Dear design office,

We run reception and parcel counters in offices and clinics. We need a wheeled humanoid service robot with two arms and two hands that fetches goods, hands them over and talks to visitors. We expect to take 300 a year.

It should stand at least 1,600 mm tall, and lower itself to 1,350 mm or less for people who are seated. It must handle 5 kg in each hand, at shelves from 400 to 1,600 mm above the floor, with the grip 250 mm ahead of the front of its base. Our own tools fit ISO 9409-1-50-4-M6, so each arm must end in that flange when the hand is off.

Our aisles allow a base of 720 by 850 mm. Between counters it has to turn on the spot and move straight sideways. It should keep up with a visitor at 1.3 m/s. Our lifts and raised floors take 210 kg, without the goods.

It works among people, indoors and dry, at up to 35 °C. The arms must notice when they touch someone, and anyone must be able to stop it from behind with one push. If the supply fails it must come to rest by itself, stay put on a 1 in 12 ramp, and let neither arms nor body sink.

It must work for four hours at a mean draw of 400 W. Staff must be able to renew its energy without switching it off. Our charging stations supply 48 V through two contacts, 28 mm apart and 180 mm above the floor.

The maker will be a robot builder with machining, sheet-metal, welding, printing and assembly shops, and suppliers of castings, forgings, extrusions, composites, plastics, rubber, electronics and coatings.

Kind regards,
Head of building services

The designer's answer:

**What the shelves ask**

The low shelf sets the layout. My mass budget is 185 kg: base 100, leg 29, pelvis 12, torso 20, arms with hands 20, head 4. Two loads make it 195 kg. The base is 636 mm wide and 760 long, so the grip must reach 380 + 250 = 630 mm ahead of its middle, at 400 mm height.

**A folding leg, not a column**

A lifting column is simpler. At the 1,350 mm limit its shoulders would stand about 937 mm high over the base's middle, so the arm would need √(630² + 537²) = 828 mm to the grip. A longer arm loads every joint behind it.

A leg of 360 and 380 mm with ankle, knee and waist pitch also moves the body forward. Folded to -62° and 152°, it puts the shoulder 806 mm high and 162 mm ahead of the middle. The grip is then 620 mm away, and the arm has 275 + 305 + 100 + 95 = 775. The crown stands at 1,790 mm upright and about 1,220 folded.

**Sideways between counters**

Two driven wheels with castors turn on the spot but cannot move sideways. I use four steered hub-motor wheels of 140 mm. At 1,230°/s they give 1.5 m/s. The 1 in 12 ramp asks 159 N, or 2.8 N m a wheel against 12 rated. Steering on the spot under the worst wheel, about 1,300 N, asks roughly 1,300 × 0.8 × 0.008 = 8 N m against 9.

Steering turns ±170°. A motor lead down the hollow actuator would take that twist in the 74 mm between the case's top and the fork, so a slip ring stands on each actuator.

**Staying upright**

The wheels stand 230 mm fore and aft and 218 to each side. The safety computer holds the mass centre, load included, within 150 mm of the middle, and acceleration to 1 m/s². With the mass centre about 0.54 m up, that adds 55 mm: 205 in all. To the side that leaves 13 mm, or 195 × 9.81 × 0.013 = 25 N m against a bump, so while driving it must keep to 100 instead of 150. A steel base plate 20 mm thick, some 35 kg, keeps the weight low.

The wheel brakes are set to 3 N m on purpose. Together they give 4 × 3 / 0.07 = 171 N: barely enough for the ramp, and only about 0.9 m/s².

**Nineteen joints, one cartridge**

Leg, waist and arms use one drive in six sizes: frameless motor, strain-wave gear with crossed rollers, spring brake, two encoders and drive board round a hollow tube. Complete bought actuators would save the building, but leave length and flange to the supplier. The knee has 168 mm between the thigh's sides, and this drive needs 150 from board to output.

Torque needed against rated:

- Ankle, at the envelope's rear edge: (195 × 0.15 + 95 × 0.1) × 9.81 = 380 N m against 451.
- Knee, at the low shelf: about 360 against 451. At the envelope's front edge it is 360 + 195 × 0.05 × 9.81 = 456, so with the knee folded software must keep to 140 mm.
- Shoulder, arm level: 5 × 9.81 × 0.775 + 10 × 9.81 × 0.31 = 68 against 75; the arm's weight is to be confirmed.
- Elbow: 5 × 9.81 × 0.5 = 24.5 for the load and about 9.6 for the forearm, 34.1 against 34.
- Arm twist: its axis lies 18 mm behind the elbow's, so with upper arm and forearm both level it sees about 36 against 34.
- Wrist and forearm twist: about 10.8 against 13.
- Neck pitch, torso upright: 4 × 9.81 × 0.1 × sin 30° = 2 against 3. With the torso level it would be 3.9, so software must keep the head within 45° of upright.

Every arm joint has a torque sensor on its output, so the arm feels contact.

**Two sides to the leg and waist**

A leg hung on one side of each drive would tilt its rollers. The leg joints therefore have the drive on the left and a floating 6805 bearing on the right; the drive alone locates the joint. The waist roll has its drive behind and such a bearing in front, about 178 mm apart. Peak pitch torque becomes 453 / 0.178 = 2.5 kN at each.

**A wrist whose axes cross**

Two drives in series, each 80 mm long, would lengthen the wrist. The bend drive lies inside the cross. The swing drive lies 109 mm up the forearm and works through a 20 mm crank and a parallel rod. At 58° the peak force is 24 / (0.020 × cos 58°) = 2.3 kN, or 47 MPa in the rod's 8 × 6 mm bush. Beyond that the force climbs steeply, and swing ends there.

**Frames and skin at 300 a year**

Thigh members, pelvis frame and arm links are milled from 7075, the frames of shank, torso and head from 6061. Castings would need tools and still need every bearing seat machined. Milling asks for inside corners that a cutter can reach and seats bored from few sides. The base's plates and the torso's front and back plates are cut by laser and drilled. Housings and shafts are turned, so their seats run true.

The arms alone have 28 covers, or 8,400 a year, so printing loses to injection moulding in PC-ABS. Most walls are 2.5 to 3.5 mm. Many covers are halves that pull straight, with 2 mm laps at their seams.

**Supply, cables and stopping**

Two packs of 826 Wh slide out sideways, and either can feed the robot alone. The charging contacts bear on a steel beam across the stern. Two power cores and a signal cable climb through the leg's and waist's hollow drives; a cable of 5, then 3.5 mm chains each arm. Clamps and clips keep the twist off the plugs. Two fans cool the torso.

The stop button on the back closes the joint brakes at once. The wheels slow at 1 m/s², and their brakes close after 1.5 s. Neck and steering have no brakes; the hands' drives lock themselves.

**Building and service**

Cartridges are built and set on the bench. The base comes first, then packs, shank, thigh with waist, torso, neck and head, and last the arms, joint by joint. Each cable is threaded before its plug housing goes on. Isolator and fuses lie behind a door low in the stern, and a hatch in the leg's well opens over the control computer.

**Check against the brief**

The model below still lacks the changes called for in this text. Those to brakes, mass-centre limits, pose limits, packs and charger hold up its release.

- Height at least 1,600 and at most 1,350 mm: met, 1,790 and about 1,220.
- Shelves at 400 and 1,600 mm: reach met, 620 and 575 mm of 775. The mass centre stays about 100 mm from the middle.
- 5 kg in each hand: missed by a little for continuous holding. With the forearm level the elbow is 0.1 N m over its rating, and with the upper arm level too, arm twist is about 2 over. Both are far under their 57 peak and may hold that briefly. For longer, software must tilt the forearm by 45°: 36 × cos 45° = 25 N m. A handle about 25 mm off the knuckles asks 5 × 9.81 × 0.025 / 4 = 0.3 N m a finger against 0.5; the hold on a parcel without one isn't shown and needs a test.
- Tool flange: met in threads, pin hole and recess; its 63 mm rim is flattened to 60 on two sides.
- Base 720 × 850 mm: met, 636 × 760.
- Turning on the spot and sideways travel: met in range; the steering torque, 8 N m against 9 rated and 25 peak, to be tested on the real floors.
- 1.3 m/s: met, 1.5.
- 210 kg: met on the budget, 185; to be weighed.
- Staying put on the ramp without supply: not assured; 171 N against 159 is only 8% over, and brake scatter, to be tested, can undo that. The brakes must be set to 5 N m: 4 × 5 / 0.07 = 286 N, which in a stop adds 81 mm to the 100.
- Coming to rest without supply: met on the level, in 1.3 m from 1.5 m/s. Missed when it is driving down the ramp: the 12 N left over would take some 18 m. The stronger brakes leave 286 - 159 = 127 N, which cuts the 18 m to 1.7.
- No sinking: met by brakes in leg, waist and arms. Motor torque × 1.3 × ratio holds 790 N m at the knee against 456, 582 and 286 at waist pitch and roll against peaks of 453 and 233, 130 at the shoulder against 68, and 65 at arm twist against 36. The head may nod.
- Contact sensing and stop: provided by the torque sensors and one button, 1,195 mm up when upright; thresholds to be tested.
- Talking to visitors: a 5 W speaker and the brow camera's microphones are in; clarity at a busy counter to be tested.
- Four hours at 400 W: 1,652 / 400 = 4.1 h before losses, which may take only 3%; to be tested. The packs must grow to about 1,000 Wh each, 2,000 / 400 = 5 h, and may get heavier.
- Renewing energy while on: met, one pack at a time.
- Charging station: met in the contacts' spacing and height. Missed in filling the packs from 48 V: they end near 55 V, so the power unit needs a step-up charger, to be tested.
- 35 °C: to be tested.

Weak spots still open:

- Beyond the permitted envelope, on the point of tipping, ankle and knee would need some 530 and 610 N m, over their rating and under their peak of 647.
- Waist pitch passes its 316 N m when the torso lies level with loaded arms ahead. Waist roll passes its 150 at full lean with one loaded arm out. Both stay under peak, but software must cut such poses short; the time allowed is to be worked out from motor heat and the gears' average torque.
- Braking down the ramp adds 45 mm to the 100 + 55, which leaves only 18 mm to the side, so software must tighten the envelope there, to 60 mm: 60 + 55 + 45 = 160.
- The arm cables twist hard over short lengths and need a life test.

design.py (build123d, millimetres) builds the pieces and their assembly, and ends with product, the parts list, where each made piece names the folder of its shop programs. Part 1 of 6:

FILE: design.py
"""Wheeled humanoid service robot: steered base, folding leg, three-axis waist, two seven-axis arms, three-axis neck.

Every link has its own frame on its joint: x forward, y to the robot's left, z up when the robot stands straight.
"""

import math
from bisect import bisect
from collections import defaultdict
from contextlib import contextmanager
from dataclasses import dataclass
from functools import cache
from itertools import accumulate

from build123d import *


X, Y, Z = Vector(1, 0, 0), Vector(0, 1, 0), Vector(0, 0, 1)
BOTH = (1, -1)
SIDES = {"left": 1, "right": -1}
CORNERS = {"front left": (1, 1), "front right": (1, -1), "rear left": (-1, 1), "rear right": (-1, -1)}

# ---------------------------------------------------------------- skeleton
WHEEL_X, WHEEL_Y, WHEEL_R = 230, 218, 70
ANKLE_X, ANKLE_Z = 100, 180
SHANK, THIGH, WAIST = 360, 380, 140
SHOULDER_Y, SHOULDER_Z = 245, 317
UPPER_ARM, ELBOW_OFFSET, FOREARM, FLANGE = 275, 18, 305, 100
SWING_Z, CRANK = 109, 20  # the wrist swing drive above the wrist, and its crank
NECK_X, NECK_YAW_Z, NECK_ROLL, NECK_PITCH, HEAD_RISE = -15, 430, 50, 50, 45  # the head's pieces have their origin HEAD_RISE above the pitch axis
KNUCKLES = {"index": (29, -107), "middle": (10, -110), "ring": (-10, -108), "little": (-29, -105)}  # toward the thumb, z
THUMB_ROOT, THUMB_LINK, GRIP = (-10, 27, -48), 24, (-25, 0, -95)  # the last is the middle of a handle in the closed hand

STEER_POSE = 55
LEG_POSE = (-13, 12, 0)
NECK_POSE = (50, 0, 0)
ARM_POSE = {"left": (-2, 8, 0, -7, 90, 0, 8), "right": (-49, 2, 10, -34, -100, 0, 8)}
HAND_POSE = {"left": (25, 12, 8, 10, 12, 14), "right": (10, 8, 32, 8, 16, 22)}  # thumb swing, thumb, four fingers

# ---------------------------------------------------------------- skin
# Rows: z, half width, back, front, fullness (2 is an ellipse), and where needed the widest line's x and the middle's y.
WALL, BASE_WALL, DECK_WALL, SEAM, BOND = 2.5, 3, 3.5, 0.3, 0.1
LAP, LAP_PLAY, BELT_LIP = 2, 0.2, 1.8  # the covers' lap joints
ROOT, BASE_ROOT, SHUT_OFF = WALL / 2, BASE_WALL / 2, 5  # the radii in the covers' inside corners, and the angle at which a mould's halves shut
BELT_Z, SILL_Z = 243, 27
TUB = [(z, half, -long, long, (2.6, 2.9)) for z, half, long in ((SILL_Z, 280, 312), (90, 297, 346), (138, 310, 371), (162, 313, 376), (BELT_Z, 318, 380))]
DOME = [(BELT_Z, 318, -380, 380, (2.6, 2.9)), (280, 314, -377, 372, (2.6, 2.9)), (305, 308, -373, 356, (2.65, 2.9)), (322, 301, -368, 322, (2.8, 2.9)), (338, 286, -360, 264, (3, 3.2)),
        (351, 254, -342, 196, (3, 3.4)), (361, 195, -305, 115, (3, 3.4)), (367, 130, -245, 50, (3, 3.4))]
DOOR_SKIN = [*TUB[:-1], (BELT_Z - 8, 317.5, -379.5, 379.5, (2.6, 2.9)), TUB[-1], (BELT_Z + 8, 317.2, -379.5, 378.5, (2.6, 2.9)), DOME[1]]
WELL = [(53, 105, 10, 200, 4.5, 100), (110, 109, -10, 220, 4.5, 100), (175, 117, -75, 258, 4.5, 85), (230, 134, -195, 330, 4.5, 60),
        (266, 150, -295, 358, 4.5, 35), (305, 157, -330, 364, 4.5, 20), (385, 162, -340, 368, 4.5, 15)]
PROW_NOTCH, STERN_NOTCH = (262, 105, 150), (308, 110, 140)  # floor z, half width there and above
PROW_CHEEK_END = [(276, 380), (277, 322, 20), (286, 309, 40), (302, 290), (302, 230)]  # in x and z: under the deck the notch's wall ends here, on a land
LINER_CHEEK_END = [(274, 390), (280, 320, 20), (288, 310, 40), (312, 294)]  # and the liner's wall here, short of a feather edge
LIDARS = {"front": (165, 208, 366), "rear": (-228, -212, 374)}
MOUND_BLEND = 16
SHANK_R, SHANK_HALF, SHANK_FRONT, SHANK_BACK = 72, 82.5, 52, 62
CHEEK_R, CHEEK_IN, CHEEK_OUT = 70, 85, 116
HIP_R, HIP_HALF = 69, 82
SIDE_SEAM = -25
PELVIS = [(*row, SIDE_SEAM) for row in ((-69, 68, -126, 106, 4.4), (-45, 75, -130, 116, 4.4), (10, 80, -132, 124, 4), (62, 83, -131, 125, 3.5), (84, 99, -126, 122, (2.9, 2.6)),
                                       (104, 115, -117, 118, (2.5, 2.1)), (120, 115, -113, 115, (2.5, 2.1)), (WAIST - 1, 112, -111, 112, (2.5, 2.1)))]
ARCH_BACK, ARCH_FRONT, ARCH_TOP, ARCH_BORDER = -80, 71, 97, (14, 0.8)  # the border's width and height
PELVIS_LAP_END = 126  # the shells' lap stops under the waist's neck, where the wall is too thin for a rebate
DRUM_R, DRUM_Z, DRUM_END = 68, 7, -205
TORSO = [(*row, SIDE_SEAM) for row in ((0, 112, -111, 112, (2.5, 2.1)), (60, 112, -104, 105, (2.5, 2.1)), (130, 119, -102, 106, (2.5, 2.2)), (200, 135, -108, 118, (2.5, 2.4)),
                                      (265, 154, -114, 127, 2.5), (320, 164, -114, 123, 2.5), (362, 165, -107, 109, (2.5, 2.6)), (395, 155, -99, 92, (2.4, 2.6)),
                                      (426, 119, -90, 66, 2.3), (460, 80, -80, 38, 2.3))]
CHEST_SCOOP = [(95, 108, 92, 33), (140, 105.5, 84, 25.5), (200, 115, 69, 11.5), (256, 124, 50, 3.5)]  # z, x, half width, sag
CHEST_RECESS = [(119.5, 52, 14), (130, 72, 26)]  # x, half width, and how far it reaches below the window's middle
NECKLINE_Z, NECKLINE_HALF = 403, 70
YOKE_SEAM, SIDE_HOLES = ((68, 433), (129, 413), (144, 408)), (4, 20, 65)  # from the neck over the shoulder's slit, in y and z; diameter, x from the seam, z
FLANK = [(SIDE_SEAM, 90), (73, 195, 260), (95, 340, 90), (22, 391, 70), (-82, 391, 52), (-72, 210, 400)]  # the flank panel's outline in x and z
FLANK_LIGHT, LOUVRES, BLIND_LOUVRES = ((39, 181), (69, 245), (75, 313)), range(164, 245, 8), (164, 172, 244)
COWL = [(386, 90, -84, 88, (3.4, 2.3), -12), (412, 87, -81, 72, (3.2, 2.3), -15), (434, 83, -78, 51, (2.6, 2.3), -22), (447, 72, -76, 40, (1.9, 2.2), -26), (458, 55, -70, 35.5, (1.9, 2.05), -20),
        (474, 49.5, -64.5, 34.5, 2, -15), (488, 48.3, -63.3, 33.3, 2, -15), (501, 44.3, -59.3, 29.3, 2, -15)]  # its top is a ball about the roll axis
NECK_SLEEVE = (13, 51, 84, 48)  # z above the roll axis and radius, at its hem and at its top
HEAD_SEAM, HELMET_STEP, HELMET_EDGE = 30, 0.7, [(-200, 27), (45, 27, 6), (88, 125, 14), (200, 125)]  # the edge in x and z
JAW_EDGE, TEMPLE = [(72, -200), (70, -78), (58, -12, 12), (36, -4), (-200, -1)], [(36, 32, 6), (69, 108, 18), (-42, 112, 24), (-34, 32, 10)]
HEAD = [(z, half, back, front, (3, 2.6), HEAD_SEAM) for z, half, back, front in
        ((-82, 46, -50, 91), (-50, 61, -58, 95), (0, 70, -66, 97), (50, 77, -79, 98), (82, 80, -84, 100), (104, 80, -83, 107), (155, 78, -80, 108))]
UPPER_SLEEVE = [(-160, 44, -44, 44, 2), (-122, 45, -45, 45, 2), (-95, 44, -50, 50, 2.2), (-62, 42, -60, 60, 2.9), (-35, 48, -65, 65, 4), (-4, 55, -66, 66, 4.5), (55, 55, -66, 66, 4.5)]
CUFF_Z = -80  # the line round the upper arm
ELBOW_SLEEVE = [(-110, 37, -37, 37, 2, 0, ELBOW_OFFSET), (-90, 37, -39, 39, 2, 0, ELBOW_OFFSET), (-62, 36, -49, 49, 2.6, 0, 17), (-32, 41, -58, 58, 3.8, 0, 5),
                (-4, 45, -60, 60, 4.5), (45, 45, -60, 60, 4.5)]
FOREARM_SLEEVE = [(-25, 25, -51.5, 51.5, 4), (10, 26, -51.5, 51.5, 4), (55, 35, -54, 52, 3.8), (104, 40, -60, 52, 3.8), (132, 39, -59.5, 51, 3.4), (167, 37, -42, 41, 2.3), (194, 37, -37, 37, 2)]
WRIST_SLEEVE = [(-92, 34.5, -34.5, 34.5, 2), (-76, 34.5, -38, 38, 2.1), (-50, 30, -46, 46, 2.8), (-25, 32, -51, 51, 4.8), (-3, 35, -51, 51, 6), (35, 35, -51, 51, 6)]
SLEEVE_CAPS = {"upper": (37, 70, 7), "elbow": (29, 63, 6), "wrist": (24, 55, 5)}  # the flat round face of each cheek: radius, its x, and the width of its bevel
SHOULDER_BAND = (54, 33, [(28, 30), (28, 62), (42, 74), (47, 77), (47, 79)])  # radius, half width, and the neck's (radius, z)
ELBOW_BAND = (44, 31, [(28, 10), (28, 48), (41, 66), (43.5, 74), (44, 114)])
WRIST_BAND = (34, 30)
PALM = [(-96, 40, -12, 13, 3.5), (-75, 41, -17, 19, 3.2), (-45, 37, -22, 23, 2.6), (-22, 29, -27, 27, 2), (-12, 31, -31, 31, 2)]


# ---------------------------------------------------------------- hole patterns
def polar(radius, degrees):
    return radius * math.cos(math.radians(degrees)), radius * math.sin(math.radians(degrees))


def bolt_circle(d, count, first=None):
    return [polar(d / 2, (180 / count if first is None else first) + 360 * k / count) for k in range(count)]


def mirrored(*spots):
    """Each spot on both sides."""
    return [(k * u, v) for u, v in spots for k in BOTH]


def shifted(spots, du, dv):
    return [(u + du, v + dv) for u, v in spots]


# ---------------------------------------------------------------- standard parts
CENTRE = [(0, 0)]
PITCH = {2: 0.4, 2.5: 0.45, 3: 0.5, 4: 0.7, 5: 0.8, 6: 1, 8: 1.25, 10: 1.5}
CLEAR = {2: 2.4, 2.5: 2.9, 3: 3.4, 4: 4.5, 5: 5.5, 6: 6.6, 8: 9, 10: 11}
CAP_HEAD = {2: 3.8, 2.5: 4.5, 3: 5.5, 4: 7, 5: 8.5, 6: 10, 8: 13, 10: 16}  # ISO 4762
BUTTON_HEAD = {3: (5.7, 1.65), 4: (7.6, 2.2), 5: (9.5, 2.75)}  # ISO 7380
TAPPING_HEAD = {2.9: (5.5, 2.4), 4.2: (8, 3.5)}
SINK = {6: 13.5, 8: 18}  # ISO 10642
BEARINGS = {6801: (12, 21, 5), 6802: (15, 24, 5), 6804: (20, 32, 7), 6805: (25, 37, 7)}
PLAY, CLOSE_PLAY, PRESS, PIN_PRESS, BEARING_FIT, BOND_LINE = 0.04, 0.02, 0.04, 0.025, 0.01, 0.06  # on the diameter
LEAD_IN, DRIVE_FLAT = 0.4, 0.6
DOWEL_PRESS, DOWEL_SLIP, DOWEL_FLOAT = 0.02, 0.012, 0.5  # the last is the room each way along a slot
PORT = 4  # how deep the sockets of the bought units are
GROMMET_LENGTH, CLIP_RISE, TRUNK_RISE = 6, 4.5, 10
COVER_TAP, BOSS_PILOT, COVER_SPACER = 8, 3.5, 35
BOARD_T = 1.6
HEAD_T, HEAD_CHIP, READ_GAP, DISC_T = 1, 0.9, 0.4, 1.4  # of the encoders: the head's board, its chips, their gap to the discs


# ---------------------------------------------------------------- joint cartridges
@dataclass(frozen=True)
class Cartridge:
    """One size of joint drive. z runs toward the output from the seat, where the housing's flange bears on its link."""
    size: str
    ratio: int
    rated: float  # the lesser of the gear's limit for average torque and what the motor gives through it without a pause
    peak: float
    gear_d: float
    gear_length: float
    output_length: float  # from the gear's rear to the output face
    gear_grams: int
    flange: float
    barrel: float
    ring_screws: tuple  # bolt circle, thread, count, length
    output_d: float
    output_screws: tuple  # bolt circle, thread
    pilot: float
    stator: tuple  # outside, bore, length
    motor: tuple  # N m rated, A rated, grams; wound so that the joint's top speed needs under 45 V
    brake_length: float
    bearing: int
    tube: tuple  # outside, wall
    board: str
    sensor: bool
    nose: float = 0  # a short cup has the crossed rollers round it; a full-length one fills the ring, and they run in a nose of this length ahead of it

    journal = property(lambda c: BEARINGS[c.bearing][0])
    race = property(lambda c: BEARINGS[c.bearing][1])
    width = property(lambda c: BEARINGS[c.bearing][2])
    abutment = property(lambda c: c.race / 2 - 1.2)
    barrel_play = property(lambda c: 0.12 if c.barrel > 80 else 0.08 if c.barrel > 50 else PLAY)
    hub = property(lambda c: c.journal + 2)
    bearing_z = property(lambda c: c.flange - PRELOAD_GAP - c.width)
    front = property(lambda c: c.flange + c.gear_length)
    seal_z = property(lambda c: c.front + c.nose)
    face = property(lambda c: c.flange + c.output_length)
    disc_z = property(lambda c: c.face - 1.5 * c.output_screws[1] - 1.5)
    wave_z = property(lambda c: (c.flange + 2.5, c.flange + 2.5 + round(c.gear_length / 3)))
    nest = property(lambda c: 4 if c.board == "large" else 0)  # a large motor reaches over its front bearing
    stator_z = property(lambda c: (c.flange - c.width - 1 + c.nest - c.stator[2], c.flange - c.width - 1 + c.nest))
    brake_z = property(lambda c: (c.stator_z[0] - 1 - c.brake_length, c.stator_z[0] - 1))
    wall_z = property(lambda c: c.brake_z[0] - c.width - 1)
    rear = property(lambda c: c.wall_z - 0.5 - DISC_T - READ_GAP - HEAD_CHIP)
    motor_disc_z = property(lambda c: c.rear + HEAD_CHIP + READ_GAP)
    output_disc_z = property(lambda c: c.rear - HEAD_T - HEAD_CHIP - READ_GAP)
    board_z = property(lambda c: c.rear - HEAD_T - STAND_OFF[c.board])
    parts_z = property(lambda c: c.board_z - BOARD_T)
    ring_spots = property(lambda c: bolt_circle(c.ring_screws[0], c.ring_screws[2]))
    board_spots = property(lambda c: board_holes(c.board))
    brake_spots = property(lambda c: bolt_circle(BOARDS[c.board][2], 3, 30))
    brake_taps = property(lambda c: (BRAKE_SCREW[c.board][0], Z, c.brake_z[0], c.brake_z[1] - 4))

    def output_spots(self, turn=0):
        """Six of eight places: the two gaps clock the link and let its cable out."""
        return [polar(self.output_screws[0] / 2, angle + turn) for angle in (0, 45, 135, 180, 225, 315)]


BOARDS = {"small": (42, 9, 32, 2, 2), "medium": (55, 16, 42, 2.5, 2), "large": (90, 22, 72, 3, 4)}  # outside, bore, bolt circle, thread, count
S17 = Cartridge("17", 100, 13, 24, 62, 23, 31, 460, 3, 43, (54, 3, 6, 35), 44, (34, 3), 14, (38, 24, 15), (0.2, 1.4, 90), 10, 6801, (8, 1), "small", True)  # the gear bears 27 and 37
S20 = Cartridge("20", 100, 34, 57, 70, 25, 35, 650, 4, 56, (63, 3, 6, 35), 50, (38, 4), 20, (50, 30, 22), (0.5, 3, 170), 12, 6802, (12, 1), "medium", True)
S25 = Cartridge("25", 100, 75, 110, 85, 30, 41, 1200, 4, 68, (77, 4, 6, 40), 62, (48, 5), 26, (60, 36, 24), (1.0, 5, 340), 12, 6804, (15, 1), "medium", True)
S32 = Cartridge("32", 100, 150, 233, 112, 37, 43, 2400, 6, 92, (102, 5, 8, 50), 82, (64, 6), 36, (85, 52, 24), (2.2, 8, 700), 15, 6805, (20, 1), "large", False)
S40 = Cartridge("40", 160, 316, 453, 126, 45, 52, 3600, 7, 100, (114, 6, 8, 70), 94, (72, 8), 40, (94, 56, 38), (2.8, 9, 1200), 18, 6805, (20, 1), "large", False)
S40L = Cartridge("40L", 160, 451, 647, 135, 49, 72, 5000, 7, 110, (122, 6, 12, 70), 90, (68, 10), 40, (104, 62, 36), (3.8, 12, 1450), 18, 6805, (20, 1), "large", False, 20)
CARTRIDGES = (S17, S20, S25, S32, S40, S40L)
NOSE_D, LONG_CUP = 110, (100, 44)  # the cup's diameter and length
PILOT_HEIGHT, SHIELD_RIM, SHIELD_PILOT, PRELOAD_GAP = 1.5, 2, 1.5, 0.8
LEAD_HOLE = {"small": 3, "medium": 4, "large": 6}
BUS_AMPS = {"small": 5, "medium": 10, "large": 30}  # the fuses of wrist, arm and trunk
BRAKE_SCREW = {"small": (2, 12), "medium": (3, 12), "large": (4, 16)}
DISC_D = {"small": 24, "medium": 32, "large": 44}
STAND_OFF, STAND_OFF_STUD, TUBE_BUSH = {"small": 5, "medium": 5, "large": 5}, 5, (0.5, 5)  # the bush's wall and length
TUBE_PLAY, TUBE_CHAMFER, DISC_SETTING = 0.09, 0.3, 0.5  # the play is 0.065 once the bush is pressed in; the output's disc can be set this far either way
SOCKET_R, SOCKET_HEIGHT, POWER_SOCKET = {"small": 13, "medium": 18, "large": 17}, 2.5, (4.5, 32.5, 4, 7.2)  # the XT60's mouth, its height and its pitch
MOTOR_PLUG_X, SIGNAL_LEAD, LEAD_RISE = {"small": -9, "medium": -13, "large": -28}, 1, {"small": 3.6, "medium": 4.2, "large": 8}
SIGNAL_SOCKETS = {  # brake, torque sensor and encoders: x, y and turn, seen from the board's part side
    "small": {"J4": (8.5, 6.1, 0), "J5": (9.1, -6.1, 0), "J6": (9.1, 0, 0)},
    "medium": {"J4": (16.4, -9.3, 180), "J5": (16, -15.5, 90), "J6": (8.1, -10.5, 180)},
    "large": {"J4": (-36, -13.9, 270), "J6": (-36, 15.4, 270)},
}
ARM_CABLE_D, WRIST_CABLE_D, BEND = 5, 3.5, 3  # the last is the least radius, in diameters
CABLE_ROOM = {"small": 6.1, "medium": 6, "large": 8.5}  # from the board to the middle of the cable that turns into the tube
CLAMPS = {"small": (WRIST_CABLE_D, 13.5, 0), "medium": (ARM_CABLE_D, 17, 58)}  # cable, the saddle's middle from the axis, and its turn away from the socket
SADDLE, SADDLE_PINCH, CLAMP_SCREW = 7, 0.2, 12
FAN_OUT = {"small": [(0, 21, 0), (6.5, 21, -3.9), (6.5, 14.5, -3.9)], "medium": [(0, 27, 0), (-14, 26, -1), (-21.6, 13.5, -3), (-17, 10.6, -3)]}  # the loose cores from saddle to plug


def lead_way(size, turn=0):
    """Where the leads of motor, thermistor and brake pass brake, housing and board."""
    _, _, circle, _, count = BOARDS[size]
    return polar(circle / 2, 135 + 180 / count + turn)


def board_lead_way(size):
    """The same place seen from the board's part side."""
    u, v = lead_way(size)
    return u, -v


def board_holes(size):
    _, _, circle, _, count = BOARDS[size]
    return bolt_circle(circle, count, 90 + 180 / count)


# ---------------------------------------------------------------- base frame
PLATE_X, PLATE_Y, PLATE_Z = 285, 250, (30, 50)
CORNER_Z = (160, 170)
CORNER_PLATE = [(116, 248, 8), (116, 190, 8), (126, 138, 8), (252, 108, 8), (272, 118, 8), (298, 192, 8), (260, 248, 20), (232, 260, 20)]
POSTS, POST_D, POST_TAP = [(128, 236), (140, 150), (250, 122)], 20, 22
DECK_SPACERS = {"front": [(185, 247, 150), (285, 190, 130)], "rear": [(185, 247, 160), (285, 190, 160)]}  # x, y, length
SKIRT_SCREWS = [(270, 60), (132, 195)]
LINER_SCREWS = [(x, y) for x in (35, 175) for y in (-55, 55)]
LINER_GATE, GATE_ROOM = (60, 0), 12
WHEEL_WELL_R, WHEEL_ARCH_Z = 81, 156
STEER_D, STEER_HEIGHT, STEER_OUTPUT, STEER_CASE_SCREWS, STEER_SCREWS = 72, 58, 46, bolt_circle(62, 4, 0), bolt_circle(32, 4)
STEER_PIN, STEER_PINS, STEER_PORT_Z = 4, mirrored((16, 0)), 25
STEER_BORE, STEER_SHAFT, STEER_RECESS = 14, 20, (30, 3)  # the hollow shaft turns with the output, and ends on the floor of the recess in the case's top
SLIP_D, SLIP_HEIGHT, SLIP_HALF, SLIP_FLANGE = 40, 58, 26, 3  # the slip ring on each steering case, and its square flange
SLIP_SCREWS, SLIP_PIN = mirrored((21, 21), (21, -21)), (3, 21)  # the pin's diameter and x
SLIP_SOCKET, SLIP_DRUM = (34, 24, 18, 12), (24, 50)  # the socket's x, z, width and height; the diameter and height of the drum that carries the rings
SLIP_DOG, SLIP_PLAY, HUB_LEAD_D = 4, 0.4, 6  # the width and depth of the shaft's slots, and the play that keeps the slip ring's bearings free of the actuator's
FORK_TOP, FORK_LEG, FORK_HALF, AXLE_SCREWS = (74, 84), (-46, -32), 27, bolt_circle(32, 4)
HUB_D, HUB_HALF, TYRE_HALF, CAP_HEIGHT, CAP_SCREWS = 112, 25, 27, 16, mirrored((11, 0))
PACK_HALF, PACK_Y, PACK_Z, DOCK_SCREWS = 96, (162, 275), (56, 228), mirrored((103, 175), (103, 222))
DOOR_HALF, DOOR_TOP, DOOR_SCREWS = 120, 278, mirrored((45, 187))
DECK_SPLIT = [(-58, 235), (-95, 275, 30), (-100, 335, 10), (-150, 362), (-165, 420)]  # where the white deck ends, in x and z
UNITS = {"Power unit": (-190, 0, 150, 150, 100), "Control computer": (-78, 0, 50, 150, 88), "Wheel driver": (-20, 137, 30, 120, 85)}  # x, y, thick, long, high
PORTS = {  # the sockets in both ends of a unit: x, z, wide, high
    "Power unit": {"pack": (-150, 100, 30, 16), "wheels": (-130, 122, 20, 14), "stop": (-126, 100, 10, 8), "trunk": (-170, 60, 26, 10), "logic": (-150, 80, 16, 10), "charger": (-245, 130, 16, 12)},
    "Control computer": {"logic": (-78, 80, 16, 10), "bus": (-95, 88, 8, 7), "rear sonars": (-92, 131, 8, 7), "lights": (-81, 131, 8, 7), "front sonars": (-70, 131, 8, 7), "rear lidar": (-82, 119, 10, 8), "front lidar": (-63, 119, 10, 8)},
    "Wheel driver": {"wheels": (-20, 122, 20, 14), "stop": (-20, 100, 10, 8), "bus": (-20, 88, 8, 7)},
}
STERN_BEAM = [(-236, 136, 8), (-236, 106, 8), (-272, 90, 8), (-272, -90, 8), (-236, -106, 8), (-236, -136, 8), (-275, -136, 20), (-352.6, -40, 20), (-352.6, 40, 20), (-275, 136, 20)]
HATCH, HATCH_TOP, HATCH_SPACERS = (-285, -48, -95, 95), 300, [(-250, 60, 85), (-130, 60, 40)]  # x, y, length
HATCH_GATE, GATE_PAD_D = (-52, 0, 150), 5  # the pad under the hatch on which its sprue stands
FUSE_DOOR, FUSE_DOOR_SCREWS, FUSE_DOOR_SPACER, FUSE_Z = (-72, 72, 68, 136), mirrored((58, 118)), 85, 102  # in the stern, in y and z
SONARS = {"front": [(362, 121), (189, 296)], "rear": [(-223, 290), (-370, 121)]}
SONAR_Z, SONAR_CAN, SONAR_PITCH, SONAR_FACE, CHARGE_Z = 216, 18, 28, 3, 180
CANS = mirrored((SONAR_PITCH / 2, 0))
POLE_D, POLE_LENGTH, POLE_BACKING, POLE_LEAD_Y = 13, 14, 10, 4  # the charging poles, and the insulation behind them
WHEEL_BRAKE = 3  # N m at each wheel
LIDAR_EARS, LIDAR_DROP = 31, 14

# ---------------------------------------------------------------- leg and waist
LEG_SEAT, NOSE_CAP_R, NOSE_CAP_T = 16, 62, 6  # the cap with which pedestal and thigh reach over a gear's nose
MEMBER_Y, MEMBER_R, IDLER_Y, IDLER_BEARING, STUB_D, STUB_COLLAR, STUB_WAY = (84, 98), 65, (-77, -68), 6805, 20, 27.5, 31
TRUNK_D, TRUNK_CORE, TRUNK_PITCH, TRUNK_WIDTH, TRUNK_GROOVE, TRUNK_Y = 4.5, 4, 4.4, 13, (18, 3), 112.5
PEDESTAL_HALF, PEDESTAL_SCREWS, PEDESTAL_DOWELS = 55, (-45, -19, 19, 45), (-32, 32)
SHANK_T, SHANK_WEB, SHANK_WINDOW = 30, (-48, 26), (-30, 14, 132, 228)
SHANK_POSTS, SHANK_POST_D, SPIGOT_D, SPIGOT = [(x, z) for x in (-34, 12) for z in (92, 268)], 18, 14, 2.5
SHANK_FRONT_SCREWS, SHANK_BACK_SCREWS = [(1, z) for z in (112, 180, 248)], [(1, 76), (1, 284)]
CHEEK_SCREWS, CHEEK_SINK = mirrored((17, 110), (17, 265)), 4
BRIDGE_X, BRIDGE_Z, BRIDGE_SCREWS, BRIDGE_DOWELS = (-58, -28), (82, 168, 240), [(-43, z) for z in (96, 126, 156)], [(-43, 111), (-43, 168)]
GIMBAL_T, GIMBAL_BACK, GIMBAL_HALF, GIMBAL_NOSE = 20, (-78, -65), 42, (51.5, 65, -16, 16)
GIMBAL_SCREWS, GIMBAL_DOWELS, HIP_SCREWS = [(-71.5, z) for z in (-24, 0, 24)], [(-71.5, -35), (-71.5, 35)], mirrored((52, -52))
PELVIS_BACK, PELVIS_TOP, PELVIS_FRONT, PELVIS_HALF = (-93, -79), (100, 114), 52, 62
HANGER_X, HANGER_SCREWS, HANGER_DOWELS = (72, 80), mirrored((13, 107), (37, 107)), mirrored((25, 107))
ROLL_FACE, PELVIS_WAIST, PELVIS_CLIP_X, TORSO_CLIP_Y = -85, 44, -42, -22
APRON_SCREWS, RUMP_SCREWS, DRUM_SCREWS, PELVIS_CABLE_Z = mirrored((63, 125), (67, 78)), mirrored((45, 107)), mirrored((50, 72)), 66

# ---------------------------------------------------------------- torso, neck and head
FLOOR_Z = PELVIS_TOP[1] - WAIST + S32.face
FRAME_X, FRAME_T, RING_T, FLOOR_HALF = 46, 8, 14, 80
SHOULDER_NECK = 80
MOUNT_Y, MOUNT_Z = SHOULDER_Y - SHOULDER_NECK - S25.face, (252, 374)
NECK_D, NECK_CASE, NECK_LENGTH, NECK_CASE_SCREWS, NECK_SCREWS = 46, 41, 44, bolt_circle(26, 4), bolt_circle(19, 4)
NECK_PIN, NECK_CASE_PINS, NECK_PINS = 3, mirrored((13, 0)), mirrored((9.5, 0))
NECK_PLATE_Z, BRACKET_T, BRACKET_R, ROLL_BACK = (NECK_YAW_Z - NECK_LENGTH - 10, NECK_YAW_Z - NECK_LENGTH), 6, 17, -20
NECK_BORE, BRACKET_TOP, SLEEVE_SCREWS = 9, 72, [(27, 0), (27, -20)]
HEAD_ARM_Y, HEAD_ARM_SCREWS, HEAD_CABLE_Z = (NECK_LENGTH / 2, NECK_LENGTH / 2 + 8), [(26, 20), (26, 50)], 82
FRAME_OUTLINE = [(FLOOR_HALF, FLOOR_Z, 4), (84, 150, 40), (MOUNT_Y, 258, 20), (MOUNT_Y, 374, 8), (60, 386, 20)]
FLOOR_SCREWS, MOUNT_SCREWS, NECK_PLATE_SCREWS = mirrored(*[(y, FLOOR_Z + RING_T / 2) for y in (44, 66)]), (275, 360), mirrored((42, sum(NECK_PLATE_Z) / 2))
FLOOR_DOWELS, MOUNT_DOWELS, NECK_PLATE_DOWELS = mirrored((55, FLOOR_Z + RING_T / 2)), [(MOUNT_Y - RING_T / 2, z) for z in (263, 347)], mirrored((30, sum(NECK_PLATE_Z) / 2))
CHEST_POSTS, CHEST_SPACERS = mirrored((68, 52)), mirrored((62, 364))
CHEST_SCREWS, BACK_SCREWS, FLANK_SCREWS, COWL_SCREWS = CHEST_POSTS + CHEST_SPACERS, mirrored((58, 70), (36, 143), (58, 335)), mirrored((20, 260)), [(20, 72), (20, -72)]
COMPUTER_Z, COMPUTER_SCREWS, FAN_SCREWS = 170, mirrored((45, 125), (45, 215)), mirrored((25, 145), (25, 195))
EXHAUST_RISE, DUCT = 88, (-44, 44, 222, 290)  # the second fan above the first, and its duct in y and z
SPEAKER_Z, SPEAKER_SCREWS, IMU_SCREWS = 95, mirrored((32, 95)), mirrored((14, 58))
CHEST_EYE_Z, CHEST_EYE, CHEST_EYE_SCREWS = 263, (72, 24), mirrored((20, 263))
STOP_Z, STOP_X, STOP_D = 135, -97, 22
BUTTONS, BUTTON_X, BUTTON_D = mirrored((20, 188)), -101, 16  # the on/off button, and the key switch that frees brakes
HEAD_PLATE_X, HEAD_PLATE_HALF, HEAD_PLATE_Z = (HEAD_SEAM - 3, HEAD_SEAM + 3), 56, (8, 134)
FACE_SCREWS, SKULL_SCREWS, SKULL_SPACER = mirrored((62, 48), (50, 126)), mirrored((38, 68)), 80
DISPLAY_SCREWS, BROW_Z, BROW, BROW_SCREWS, EAR_Z, EAR_D, EAR_STRIP = [(0, 34), (0, 62)], 104, (108, 20), mirrored((42, 104)), 14, 20, (-35, 16)
VISOR = [(33, -68, 12), (50, 0, 200), (58, 72, 12), (0, 92, 120)]


# ---------------------------------------------------------------- arms
@dataclass(frozen=True)
class Stem:
    """A link with a foot on one drive and, square to it, a ring for the next: its axis is x, and the foot lies up z."""
    on: Cartridge
    holds: Cartridge
    seat: float
    thick: float
    height: float
    offset: float
    cover_screws: tuple


@dataclass(frozen=True)
class Yoke:
    """A link with a cheek on one drive, whose axis is x, and a cranked strap down to a ring on z."""
    on: Cartridge
    face: float
    thick: float
    knee: float
    ring_z: tuple
    offset: float
    flat: float
    strap_half: float
    inside: tuple  # the strap's inner face: its x on the ring, the z at which it turns outward, and the z at which it meets the cheek
    cover_y: float

    cover_screws = property(lambda y: [(y.offset + k * y.cover_y, y.ring_z[1] - 5) for k in BOTH])


FOOT_T, STEM_HALF = 7, 19
ELBOW_CLIP_Z, TINE_CLIP, TWIST_TURN = 66, (-38, 68), 60  # the last turns the arm twist drive's socket toward its cable
CABLE_GROOVE, HAND_LEAD_D, HAND_LOOP = 4, 5, {"left": 142, "right": 80}
SHOULDER = Stem(S25, S25, 3, 14, SHOULDER_NECK, 0, tuple(mirrored((14, 56))))
ELBOW = Stem(S20, S20, 4, 12, 114, ELBOW_OFFSET, tuple(shifted(mirrored((13, 84)), ELBOW_OFFSET, 0)))
CROSS_Y, CROSS_HALF, CROSS_LEVER, CROSS_FLAT, CROSS_SCREWS = (-6, 4), 34, 10, 28, mirrored((8, -1.5))
UPPER = Yoke(S25, SHOULDER.seat + S25.face, 10, -33, (ELBOW.height - UPPER_ARM + S20.face, -110), 0, 38, 18, (18, -74, -38), 12)
LOWER = Yoke(S20, ELBOW.seat + S20.face, 9, -26, (-97, -87), ELBOW_OFFSET, 32, 13, (15, -66, -31), 6)
WRIST = Yoke(S17, CROSS_Y[1] + S17.face, 8, -21, (-FLANGE, -80), 0, 30, 9, (22, -66, -27), 5.5)
TOOL_D, TOOL_RECESS, TOOL_SCREWS, TOOL_PIN = 63, 31.5, bolt_circle(50, 4), (25, 6)  # ISO 9409-1-50-4-M6
COUPLING_D, COUPLING_T, COUPLING_SEAT, HAND_STUB, TOOL_SOCKET, HAND_SOCKET = 66, 12, 26, 25, (46, -70), (34, -20)
HUB_Z = FOREARM + LOWER.ring_z[0] - S17.face
SPINE_X, TAB_T, TAB_HALF, TAB_Z, TAB_CABLE_Z = (-15, -5), 12, 27, (135, 163), 150  # the lap of hub and spine
TAB_SCREWS, TAB_DOWELS = mirrored((21, 140.5), (21, 157.5)), mirrored((21, 149))  # friction alone holds 90 N m; a brake stop brings 43
CRANK_X, ROD_BUSH, ROD_WASHER, THRUST_WASHER = (SPINE_X[1] + S17.face, 35), (8, 10, 6), (4.3, 12, 1), (8.2, 15, 1)  # ISO 3547 and ISO 7093: bore, outside, length
ROD_ROOM, ROD_FLOAT, ROD_EYE = 1, 0.1, 14  # two washers on the crank's pin alone locate the rod: it has this room to cross and tine
ROD_X = (CROSS_HALF + ROD_ROOM, CRANK_X[1] + THRUST_WASHER[2] + ROD_FLOAT)  # where the lower and the upper eye begin
CRANK_PIN_X = ROD_X[1] + ROD_BUSH[2] + ROD_FLOAT
TINE_X, TINE_POST, TINE_FOOT = (ROD_X[0] + ROD_BUSH[2] + ROD_ROOM, 47.5), (-5.5, 18, 64, 76), (-15, 24)
TINE_SCREWS, TINE_DOWELS = [(0.5, 70), (12, 70)], [(-10, 70), (19.5, 70)]
WRIST_BUSH, BUSH_LENGTH = (8, 10, 15), 5.5  # ISO 3547 flanged: bore, outside, flange
FOREARM_SCREWS = [(0, 40), *mirrored((10.5, 149))]
# A digit's phalanges: piece, length, radius, spread, and how far its tendon bends it for each degree of the first one
PHALANGES = {"finger": (("Finger", 36, 9, 0, 1), ("Finger middle", 24, 8.8, 0, 1), ("Finger tip", 20, 8.5, 0, 0.7)),
             "thumb": (("Thumb", 46, 11, 40, 1), ("Thumb middle", 28, 9.8, 25, 0.8), ("Thumb tip", 22, 8.6, 15, 0.5))}


# ================================================================ lofts
def across(z, y0, y1, x0, x1, n_front, n_back, mid, slope):
    """The outline at height z: y0 to y1 wide at x = mid, from x0 to x1. Both halves lean in from mid by slope, the draft."""
    y, half, edges = (y0 + y1) / 2, (y1 - y0) / 2, []
    for deep, power in ((x1 - mid, n_front), (x0 - mid, n_back)):
        lean = min(slope * abs(deep), 0.6 * half)
        turns = [k * math.pi / 200 for k in range(201)]
        rise = [abs(math.sin(t)) ** (2 / power) if 0 < k < 200 else 0 for k, t in enumerate(turns)]
        fine = [complex(mid + deep * r, y + (half - lean * r) * math.copysign(abs(math.cos(t)) ** (2 / power), math.cos(t))) for t, r in zip(turns, rise)]
        run = [0, *accumulate(abs(b - a) for a, b in zip(fine, fine[1:]))]
        spots = [(bisect(run, s := run[-1] * k / 12) - 1, s) for k in range(1, 12)]
        points = [fine[0], *(fine[i] + (fine[i + 1] - fine[i]) * ((s - run[i]) / (run[i + 1] - run[i])) for i, s in spots), fine[-1]]
        ways = [Vector(way * deep, -lean, 0).normalized() * (run[-1] / 12) for way in BOTH]
        edges.append(Edge.make_spline([Vector(p.real, p.imag, z) for p in points], ways, parameters=list(range(13)), scale=False))
    return Wire(edges)


def closing(row, depth, how):
    """Rows that close an end over depth: a "dome", a "barrel" about x, or "flat" with an edge of that radius."""
    z, y0, y1, x0, x1, n_front, n_back, mid = row
    y, out = (y0 + y1) / 2, []
    for f in (0.12, 0.2, 0.3, 0.4, 0.5, 0.6, 0.7, 0.8, 0.87, 0.93, 0.97, 0.99, 1):
        fy, fx = {"dome": (f, f), "barrel": (f, 1 - (1 - f) ** 4 * 0.5), "flat": (1, 1)}[how]
        edge = abs(depth) * (1 - f) * (how == "flat")
        out.append((z + depth * (1 - math.sqrt(1 - f * f)), y + (y0 - y) * fy + edge, y + (y1 - y) * fy - edge, mid + (x0 - mid) * fx + edge, mid + (x1 - mid) * fx - edge, n_front, n_back, mid))
    return out


def evened(rows, count):
    """Rows at even steps, on curves that pass through the given ones and never overshoot them."""
    steps = [math.hypot(b[0] - a[0], max(abs(v - u) for u, v in zip(a[1:5], b[1:5]))) for a, b in zip(rows, rows[1:])]
    rates = [[(v - u) / h for u, v in zip(a, b)] for a, b, h in zip(rows, rows[1:], steps)]
    slopes = [rates[0], *([2 * p * q / (p + q) if p * q > 0 else 0 for p, q in zip(a, b)] for a, b in zip(rates, rates[1:])), rates[-1]]
    out = []
    for i in range(count):
        s, k = i * sum(steps) / (count - 1), 0
        while k < len(steps) - 1 and s > steps[k]:
            s, k = s - steps[k], k + 1
        t, h = s / steps[k], steps[k]
        out.append([(1 + 2 * t) * (1 - t) ** 2 * a + t * (1 - t) ** 2 * h * p + t * t * (3 - 2 * t) * b + t * t * (t - 1) * h * q for a, b, p, q in zip(rows[k], rows[k + 1], slopes[k], slopes[k + 1])])
    return out


def lofted(table, wall=0.0, start=None, end=None, draft=1.5, past=(1, 1), count=20):
    """A smooth solid up z through the rows of a table. start, end: (depth, how) closes that end.
    With wall: the room inside (or, if negative, a body that much larger), which runs past an open end."""
    def full(z, half, back, front, n, mid=0, y=0):
        return (z, y - half, y + half, back, front, *(n if isinstance(n, tuple) else (n, n)), mid)

    def neighbours(rows):
        return [(rows[max(k - 1, 0)], row, rows[min(k + 1, len(rows) - 1)]) for k, row in enumerate(rows)]

    rows = [(r[0], *(r[i] + wall * math.hypot(1, (b[i] - a[i]) / (b[0] - a[0])) * (1 if i % 2 else -1) for i in range(1, 5)), *r[5:]) for a, r, b in neighbours([full(*row) for row in table])]
    for way, how, beyond in zip(BOTH, (start, end), past):
        first, *rest = rows[::way]
        first = (first[0] + way * (wall if how else -beyond * bool(wall)), *first[1:])
        rows = ((closing(first, way * (how[0] - wall), how[1]) if how else [first]) + rest)[::way]
    rows = neighbours(evened(rows, 26 if start or end else count))
    steep = [min(math.hypot(1, (b[2] - a[2]) / (b[0] - a[0])), 4) for a, _, b in rows]
    return Solid.make_loft([across(*r, math.tan(math.radians(draft)) * s) for (_, r, _), s in zip(rows, steep)])


# ================================================================ sketches and plain bodies
def outline(*corners):
    """A polygon of (u, v) or (u, v, corner radius)."""
    turn = sum(a[0] * b[1] - a[1] * b[0] for a, b in zip(corners, corners[1:] + corners[:1]))
    with BuildSketch() as sketch:
        Polygon(*[c[:2] for c in corners][::1 if turn > 0 else -1], align=None)
        for corner in corners:
            if len(corner) > 2:
                fillet(sketch.vertices().sort_by_distance(corner[:2])[0], corner[2])
    return sketch.sketch


def symmetric(*corners):
    """An outline from its right half."""
    return outline(*corners, *[(-c[0], *c[1:]) for c in corners[::-1] if c[0]])


def panel(u0, u1, v0, v1, radius=0):
    return outline(*[(u, v, radius) if radius else (u, v) for u, v in ((u0, v0), (u1, v0), (u1, v1), (u0, v1))])


def disc(d, u=0, v=0):
    with BuildSketch() as sketch:
        with Locations((u, v)):
            Circle(d / 2)
    return sketch.sketch


def slot(a, b, width):
    with BuildSketch() as sketch:
        SlotCenterPoint((Vector(a) + Vector(b)) / 2, b, width)
    return sketch.sketch


def belt(*wheels):
    """The outline stretched round discs (u, v, radius), listed anticlockwise; a radius of 0 is a corner."""
    runs = []
    for (u, v, r), (p, q, s) in zip(wheels, wheels[1:] + wheels[:1]):
        out = math.degrees(math.atan2(q - v, p - u) - math.acos((r - s) / math.hypot(p - u, q - v)))
        runs.append((Vector(u, v) + Vector(polar(r, out)), Vector(p, q) + Vector(polar(s, out))))
    with BuildSketch() as sketch:
        with BuildLine():
            for (a, b), (c, _) in zip(runs, runs[1:] + runs[:1]):
                Line(a, b)
                if (c - b).length > 1e-6:
                    TangentArc(b, c, tangent=b - a)
        make_face()
    return sketch.sketch


def square_to(axis, at):
    """The sketch plane across an axis. Its coordinates are (y, z) across X, (x, z) across Y and (x, y) across Z."""
    return Plane.YZ.offset(at) if axis == X else Plane.XZ.offset(-at) if axis == Y else Plane.XY.offset(at)


def prism(sketch, axis, start, end):
    return Solid.extrude(square_to(axis, start) * sketch.face(), axis * (end - start))


def tapered(axis, *levels):
    """A ruled body through (place on the axis, sketch)."""
    return Solid.make_loft([square_to(axis, at) * sketch.face().outer_wire() for at, sketch in levels], ruled=True)


def blended(axis, *levels):
    """The same, smooth through all its levels."""
    return Solid.make_loft([square_to(axis, at) * sketch.face().outer_wire() for at, sketch in levels])


def peg(at, way, d, length, draft=0):
    """A round body from a point along a direction; with draft it widens on the way."""
    plane = Plane(origin=at, z_dir=way)
    return Solid.make_cone(d / 2, d / 2 + length * math.tan(math.radians(draft)), length, plane) if draft else Solid.make_cylinder(d / 2, length, plane)


def turned(*profile):
    """A body of revolution about z from (radius, z) or (radius, z, corner radius)."""
    section = Plane.XZ * outline(*profile).face()
    with BuildPart() as part:
        revolve(section, Axis.Z)
    return part.part

def in_space(axis, at, spot):
    """The point of a spot (u, v) on the sketch plane across an axis."""
    return square_to(axis, at).from_local_coords((*spot, 0))


def frame(at, z=Z, x=None):
    """A place whose z, and if given whose x, point as stated."""
    return Plane(origin=at, z_dir=z, x_dir=x).location


# ================================================================ features of the part that is being built
def pad(sketch, axis, start, end, mode=Mode.ADD):
    extrude(square_to(axis, start) * sketch.face(), end - start, dir=axis, mode=mode)


def pocket(sketch, axis, start, end):
    pad(sketch, axis, start, end, Mode.SUBTRACT)


def holes(spots, d, axis, start, end):
    extrude([square_to(axis, start) * disc(d, *spot).face() for spot in spots], end - start, dir=axis, mode=Mode.SUBTRACT)


def seats(spots, d, axis, mouth, floor):
    """Fitted bores, each with its lead-in."""
    holes(spots, d, axis, mouth, floor)
    add([peg(in_space(axis, mouth, spot), axis * (floor - mouth), d + 2 * LEAD_IN, 2 * LEAD_IN, -45) for spot in spots], mode=Mode.SUBTRACT)


def counterbores(spots, m, axis, top, bottom, sunk=0):
    """Holes for cap screws whose heads lie flush, or that much lower."""
    holes(spots, CLEAR[m], axis, top, bottom)
    holes(spots, CAP_HEAD[m] + 1, axis, top, top + math.copysign(m + sunk, bottom - top))


def dowel_holes(spots, d, axis, mouth, floor, tight=False):
    """Reamed for ISO 2338 m6 pins: tight in the piece that carries them."""
    seats(spots, d - DOWEL_PRESS if tight else d + DOWEL_SLIP, axis, mouth, floor)


def dowel_hole_and_slot(spots, d, axis, mouth, floor):
    """For two pins whose distance scatters: the reamed hole locates, and the slot, which points at it, only clocks."""
    first, second = map(Vector, spots)
    ends = [second + (first - second).normalized() * k * DOWEL_FLOAT for k in BOTH]
    rim, inward = square_to(axis, mouth) * slot(*ends, d + PLAY + 2 * LEAD_IN).face(), axis * (floor - mouth)
    dowel_holes(spots[:1], d, axis, mouth, floor)
    pocket(slot(*ends, d + PLAY), axis, mouth, floor)
    extrude(rim if rim.normal_at().dot(inward) > 0 else -rim, 2 * LEAD_IN, taper=45, mode=Mode.SUBTRACT)


def countersinks(spots, m, axis, top, bottom):
    holes(spots, CLEAR[m], axis, top, bottom)
    add([peg(in_space(axis, top, spot), axis * (bottom - top), SINK[m], (SINK[m] - m) / 2, -45) for spot in spots], mode=Mode.SUBTRACT)


def spin(profile):
    """A revolve about z from (radius, z)."""
    revolve(Plane.XZ * outline(*profile).face(), Axis.Z)


def ring(outer, inner, z0, z1):
    spin([(inner / 2, z0), (outer / 2, z0), (outer / 2, z1), (inner / 2, z1)])


# ================================================================ the skin: each link's outer body, and with a wall its room
@cache
def tub(wall=0):
    return lofted(TUB, wall, draft=0, past=(1, LAP + 1))


@cache
def door_body(wall=0):
    return lofted(DOOR_SKIN, wall, draft=0, past=(0, 0), count=30)


@cache
def dome(wall=0):
    return lofted(DOME, wall, draft=0, count=36)


@cache
def well(grown=0):
    return lofted(WELL, -grown, draft=0, past=(grown, grown))


def notch(sizes, x0, x1, grown=0):
    """Where the well breaks through the deck's edge."""
    floor, narrow, wide = sizes
    return prism(symmetric((narrow + grown * 0.4, floor - grown, 30 + grown), (wide + grown, floor + 42 - grown * 0.4, 50 + grown), (wide + grown + 3, floor + 120)), X, x0, x1)


@cache
def deck_body(end, wall=0):
    """The deck with the notch and the lidar's mound of one end."""
    x, y, top = LIDARS[end]
    mound = Pos(x, y, top) * turned((0, -wall), (38 - wall * 0.7, -wall, 6 - wall), (66 - wall * 1.1, -85), (0, -85))
    gap = notch(PROW_NOTCH, 150, 400, wall) if end == "front" else notch(STERN_NOTCH, -400, 0, wall)
    if wall and end == "front":
        gap = gap.cut(prism(outline(*PROW_CHEEK_END, (0, PROW_CHEEK_END[-1][1]), (0, PROW_CHEEK_END[0][1])), Y, -FAR, FAR))
    with BuildPart() as part:
        add([dome(wall), mound], clean=False)
        foot = [e for e in part.edges().filter_by(GeomType.BSPLINE) if math.hypot((e @ 0.5).X - x, (e @ 0.5).Y - y) < 70 and e.length < 400]
        fillet(foot, MOUND_BLEND + wall)
        add(gap, clean=False, mode=Mode.SUBTRACT)
        if wall:
            fillet([e for e in part.edges(Select.NEW) if end == "rear" or (e @ 0.5).X > PROW_CHEEK_END[1][0]], wall / 2)
    return part.part


@cache
def shank_body(wall=0):
    r, front, back, half = SHANK_R - wall, SHANK_FRONT - wall, SHANK_BACK - wall, SHANK_HALF - wall
    with BuildSketch() as side:
        with Locations((0, 0), (0, SHANK)):
            Circle(r)
        with Locations(((front - back) / 2, SHANK / 2)):
            Rectangle(front + back, SHANK)
        fillet([v for v in side.vertices() if 1 < v.Y < SHANK - 1], 40 + wall)
    plan = outline((-100, 2 - half), (0, -half), (100, 2 - half), (100, half - 2), (0, half), (-100, half - 2))
    scoop = tapered(X, (front - 12, panel(-46 - wall / 3, 46 + wall / 3, 103, 264, 16)), (front + 0.5, panel(-69 - wall / 3, 69 + wall / 3, 70, 290, 16)))
    with BuildPart() as part:
        add(prism(side.sketch, Y, -100, 100))
        add(prism(plan, Z, -100, SHANK + 100), mode=Mode.INTERSECT)
        fillet([e for e in part.edges() if abs((e @ 0.5).Y) > half - 3 and abs((e @ 0.5).X) > 1], 6 - wall)
        add(scoop, mode=Mode.SUBTRACT)
        fillet([e for e in part.edges(Select.NEW) if (e @ 0.5).X > front - 1], 10 - wall)
        fillet(part.faces().sort_by_distance((front - 12, 0, SHANK / 2))[0].edges(), 24 + wall)
    return part.part


@cache
def cheek_body(wall=0):
    side = square_to(Y, CHEEK_IN - 1 - wall) * slot((0, 0), (0, THIGH), 2 * (CHEEK_R - wall)).face()
    with BuildPart() as part:
        extrude(-side, CHEEK_OUT - CHEEK_IN + 1, taper=4)
        fillet(part.faces().sort_by(Axis.Y)[-1].edges(), 18 - wall)
    return part.part


@cache
def hip_body(wall=0):
    r = HIP_R - wall
    side = square_to(Y, 0) * symmetric((r, -r, 25 - wall), (r, r, r - 4)).face()
    with BuildPart() as part:
        extrude(side, HIP_HALF - wall, both=True, taper=0.8)
        fillet([e for e in part.edges() if abs((e @ 0.5).Y) > HIP_HALF - wall - 1], 6 - wall)
    return part.part


@cache
def pelvis_body(wall=0):
    return lofted(PELVIS, wall, start=(14, "flat"))


@cache
def bordered_pelvis():
    """A border stands round the arch in which the thigh swings."""
    wide, proud = ARCH_BORDER
    border = outline((SIDE_SEAM - 10, -100), (SIDE_SEAM - 10, ARCH_TOP + wide), (ARCH_FRONT + wide + 8, ARCH_TOP + wide - 6, 48), (ARCH_FRONT + wide + 8, -100))
    return pelvis_body(-proud).cut(prism(EVERYWHERE - border, Y, -200, 200).cut(pelvis_body()))


@cache
def torso_body(wall=0):
    return lofted(TORSO, wall)


@cache
def chest_body(wall=0):
    """The torso with the chest window's recess, and the shallow scoop that runs down from it."""
    def ahead(x, half, sag):
        with BuildSketch() as sketch:
            with BuildLine():
                ThreePointArc((x - sag, -half), (x, 0), (x - sag, half))
                Polyline((x - sag, half), (x + 20, half + 40), (x + 20, -half - 40), (x - sag, -half))
            make_face()
        return sketch.sketch

    sunk = wall * 1.1
    scoop = blended(Z, *[(z, ahead(x - sunk, half, sag)) for z, x, half, sag in CHEST_SCOOP])
    recess = tapered(X, *[(x - sunk, panel(-half, half, CHEST_EYE_Z - low, CHEST_EYE_Z + low + 4, low - 8)) for x, half, low in CHEST_RECESS])
    return torso_body(wall).cut(scoop).cut(recess)


@cache
def head_body(wall=0):
    return lofted(HEAD, wall, start=(10, "flat"), end=(42, "dome"))


@cache
def helmeted_head():
    """The face and the band round the ears lie a step under the helmet, the neck's skin and the brow camera's bezel."""
    below = prism(outline(*HELMET_EDGE, (HELMET_EDGE[-1][0], JAW_EDGE[0][1]), *JAW_EDGE), Y, -200, 200)
    return head_body().cut(below.cut(prism(eye(BROW, BROW_Z, 3), X, 60, 300)).cut(head_body(HELMET_STEP)))


@cache
def sleeve_body(link, wall=0):
    rows = {"upper": UPPER_SLEEVE, "elbow": ELBOW_SLEEVE, "forearm": FOREARM_SLEEVE, "wrist": WRIST_SLEEVE}[link]
    if link == "forearm":
        return lofted(rows, wall, start=(rows[0][1], "barrel"))
    radius, x, bevel = SLEEVE_CAPS[link]
    r, x = radius - 0.4 * wall, x - wall
    cap = turned((0, x), (r, x, wall) if wall else (r, x), (r + bevel - 0.5 * wall, x - bevel + 0.5 * wall, 6 - wall), (r + bevel + 1.5 - 0.5 * wall, x - 18), (0, x - 18))
    return lofted(rows, wall, end=(rows[-1][1], "barrel")).fuse(*[frame((0, 0, 0), X * k, Y) * cap for k in BOTH])


def band_body(radius, half, neck=(), offset=0, wall=0):
    """A barrel about x, drafted from its middle, with a neck up z."""
    past = 1 if wall else 0
    band = frame((0, 0, 0), X, -Z) * turned((0, -half - past), (radius - wall - 0.6, -half - past), (radius - wall, 0), (radius - wall - 0.6, half + past), (0, half + past))
    if not neck:
        return band
    inner = [(r - wall, z + wall * 0.4) for r, z in neck]
    return band.fuse(frame((0, offset, 0), Z, Y) * turned((0, inner[0][1]), *inner, (0, inner[-1][1])))


# ================================================================ joint cartridge: made pieces
def housing_outside(c):
    pilot = (c.barrel - c.barrel_play) / 2
    return [(pilot - LEAD_IN, c.rear), (pilot, c.rear + LEAD_IN), (pilot, 0), (c.gear_d / 2, 0), (c.gear_d / 2, c.flange)]


def housing_inside(c):
    """From the mouth: the shield's seat, the stator's seat, the brake's room, the rear bearing's seat."""
    stator, race, floor = (c.stator[0] + BOND_LINE) / 2, (c.race - BEARING_FIT) / 2, c.brake_z[0]
    recess, room = shield_rim(c) - PRESS / 2, c.stator[0] / 2 - 0.5
    return [(recess + LEAD_IN, c.flange), (recess, c.flange - LEAD_IN), (recess, c.flange - SHIELD_RIM), (stator + LEAD_IN, c.flange - SHIELD_RIM), (stator, c.flange - SHIELD_RIM - LEAD_IN),
            (stator, c.stator_z[0]), (room, c.stator_z[0]), (room, floor), (race + LEAD_IN, floor), (race, floor - LEAD_IN), (race, floor - c.width), (c.abutment, floor - c.width), (c.abutment, c.wall_z)]


def housing_recess(c):
    """The room of the motor's encoder disc."""
    r = DISC_D[c.board] / 2 + 0.5
    return [(r, c.rear), (r, c.wall_z), (c.abutment, c.wall_z)]


@cache
def make_housing(c):
    m = BOARDS[c.board][3]
    with BuildPart() as part:
        spin(housing_outside(c) + housing_inside(c) + housing_recess(c)[1::-1])
        holes(c.ring_spots, CLEAR[c.ring_screws[1]], Z, 0, c.flange)
        holes(c.board_spots, m, Z, c.rear, c.rear + STAND_OFF_STUD - HEAD_T + m)
        counterbores(c.brake_spots, BRAKE_SCREW[c.board][0], Z, c.rear, c.brake_z[0], 0.5)
        holes([lead_way(c.board)], LEAD_HOLE[c.board], Z, c.rear, c.brake_z[0])
    return part.part


def shield_rim(c):
    """One diameter is pressed into the housing and is the gear's pilot."""
    return c.stator[0] / 2 + 1 - CLOSE_PLAY / 2


def shield_outside(c):
    hub, rim, under = c.race / 2 + 3, shield_rim(c), c.flange - SHIELD_RIM
    return [(hub, c.flange - c.width), (hub, under), (rim - LEAD_IN, under), (rim, under + LEAD_IN), (rim, c.flange + SHIELD_PILOT)]


def shield_inside(c):
    race = c.race / 2 + BEARING_FIT  # this ring slides under the preload washer
    return [(race + LEAD_IN, c.flange - c.width), (race, c.flange - c.width + LEAD_IN), (race, c.flange), (c.abutment, c.flange), (c.abutment, c.flange + SHIELD_PILOT)]


@cache
def make_shield(c):
    """Carries the front rotor bearing and centres the gear on the housing. The gear holds its rim down on the housing's shoulder."""
    with BuildPart() as part:
        spin(shield_outside(c) + shield_inside(c)[::-1])
    return part.part


def shaft_outside(c):
    """From the rear: journal, the hub for brake disc and rotor, journal and wave generator seat."""
    journal, hub, rear, front = (c.journal + BEARING_FIT) / 2, c.hub / 2, c.motor_disc_z, c.wave_z[1]
    return [(journal - LEAD_IN, rear), (journal, rear + LEAD_IN), (journal, c.brake_z[0]), (hub - LEAD_IN, c.brake_z[0]), (hub, c.brake_z[0] + LEAD_IN),
            (hub, c.bearing_z - LEAD_IN), (hub - LEAD_IN, c.bearing_z), (journal, c.bearing_z), (journal, front - LEAD_IN), (journal - LEAD_IN, front)]


def bush_seat(c):
    wall, length = TUBE_BUSH
    r, mouth = c.tube[0] / 2 + wall, c.motor_disc_z
    return [(r + 0.3, mouth), (r, mouth + 0.3), (r, mouth + length), (r - wall / 2, mouth + length)]


def shaft_section(c):
    outside, seat = shaft_outside(c), bush_seat(c)
    return [*seat[::-1], *outside, (seat[-1][0], outside[-1][1])]


def beside_flat(d):
    """What a drive flat takes off a round of that diameter."""
    return panel(d / 2 - DRIVE_FLAT, d, -d, d)


@cache
def make_rotor_shaft(c):
    with BuildPart() as part:
        spin(shaft_section(c))
        pocket(beside_flat(c.hub), Z, c.rear, c.brake_z[1])  # drives the brake disc
        pocket(beside_flat(c.journal), Z, c.wave_z[0], c.front)  # drives the wave generator
    return part.part


def tube_ends(c):
    return c.output_disc_z - DISC_T / 2 + DISC_SETTING, c.disc_z


@cache
def make_cable_tube(c):
    """Shields the cable from the rotor, and brings the output's angle to the rear encoder. Faced to length, and ground to h6 for its bush."""
    with BuildPart() as part:
        ring(c.tube[0], c.tube[0] - 2 * c.tube[1], *tube_ends(c))
        chamfer(part.edges().filter_by(GeomType.CIRCLE).group_by(SortBy.RADIUS)[-1], TUBE_CHAMFER)
    return part.part


@cache
def make_drive_board(size):
    outside, bore, _, m, _ = BOARDS[size]
    with BuildPart() as part:
        ring(outside, bore, 0, BOARD_T)
        holes(board_holes(size), m + 0.2, Z, 0, BOARD_T)
        holes([board_lead_way(size)], LEAD_HOLE[size], Z, 0, BOARD_T)
    return part.part


def cartridge_seat(c, axis, back, mouth, u=0, v=0, quarter_turn=False):
    """The bore and tapped holes that take a cartridge's housing."""
    seats([(u, v)], c.barrel, axis, mouth, back)
    holes(shifted([(-y, x) if quarter_turn else (x, y) for x, y in c.ring_spots], u, v), c.ring_screws[1], axis, mouth, back)


def output_seat(c, axis, face, back, u=0, v=0, turn=0, sunk=True):
    """The recess, cable hole and screw holes with which a link sits on a cartridge's output."""
    spots, m = shifted(c.output_spots(turn), u, v), c.output_screws[1]
    seats([(u, v)], c.pilot + PLAY, axis, face, face + math.copysign(PILOT_HEIGHT + 0.5, back - face))
    holes([(u, v)], c.tube[0] - 2, axis, face, back)
    if sunk:
        counterbores(spots, m, axis, back, face)
    else:
        holes(spots, CLEAR[m], axis, back, face)


# ================================================================ base frame
def all_corners(spots):
    return [(i * x, k * y) for i, k in CORNERS.values() for x, y in spots]


def unit_places(name):
    x, y = UNITS[name][:2]
    return [Pos(x, k * y, PLATE_Z[1]) * Rot(0, 0, 90) for k in BOTH] if y else [Pos(x, 0, PLATE_Z[1])]


def unit_screws(name):
    return [(0, k * (UNITS[name][3] / 2 + 7)) for k in BOTH]


def under_pedestals(places):
    return [(ANKLE_X + x, k * sum(MEMBER_Y) / 2) for x in places for k in BOTH]


def base_plate_holes():
    """The countersunk holes by thread, and the holes tapped M5."""
    units = [tuple((place * Pos(spot)).position)[:2] for name in UNITS for place in unit_places(name) for spot in unit_screws(name)]
    return {8: all_corners(POSTS) + under_pedestals(PEDESTAL_SCREWS), 6: [(x, k * y) for x, y in DOCK_SCREWS for k in BOTH]}, all_corners(SKIRT_SCREWS) + LINER_SCREWS + units


@cache
def make_base_plate():
    sunk, tapped = base_plate_holes()
    with BuildPart() as part:
        pad(panel(-PLATE_X, PLATE_X, -PLATE_Y, PLATE_Y), Z, *PLATE_Z)
        holes(all_corners([(WHEEL_X, WHEEL_Y)]), 2 * (WHEEL_WELL_R + BASE_WALL + 2), Z, *PLATE_Z)
        fillet(part.edges().filter_by(Axis.Z), 4)
        for m, spots in sunk.items():
            countersinks(spots, m, Z, *PLATE_Z)
        holes(tapped, 5, Z, *PLATE_Z)
        holes(under_pedestals(PEDESTAL_DOWELS), 6 - DOWEL_PRESS, Z, *PLATE_Z)
        holes([LINER_GATE], GATE_ROOM, Z, *PLATE_Z)  # takes the stub of the well liner's sprue
    return part.part
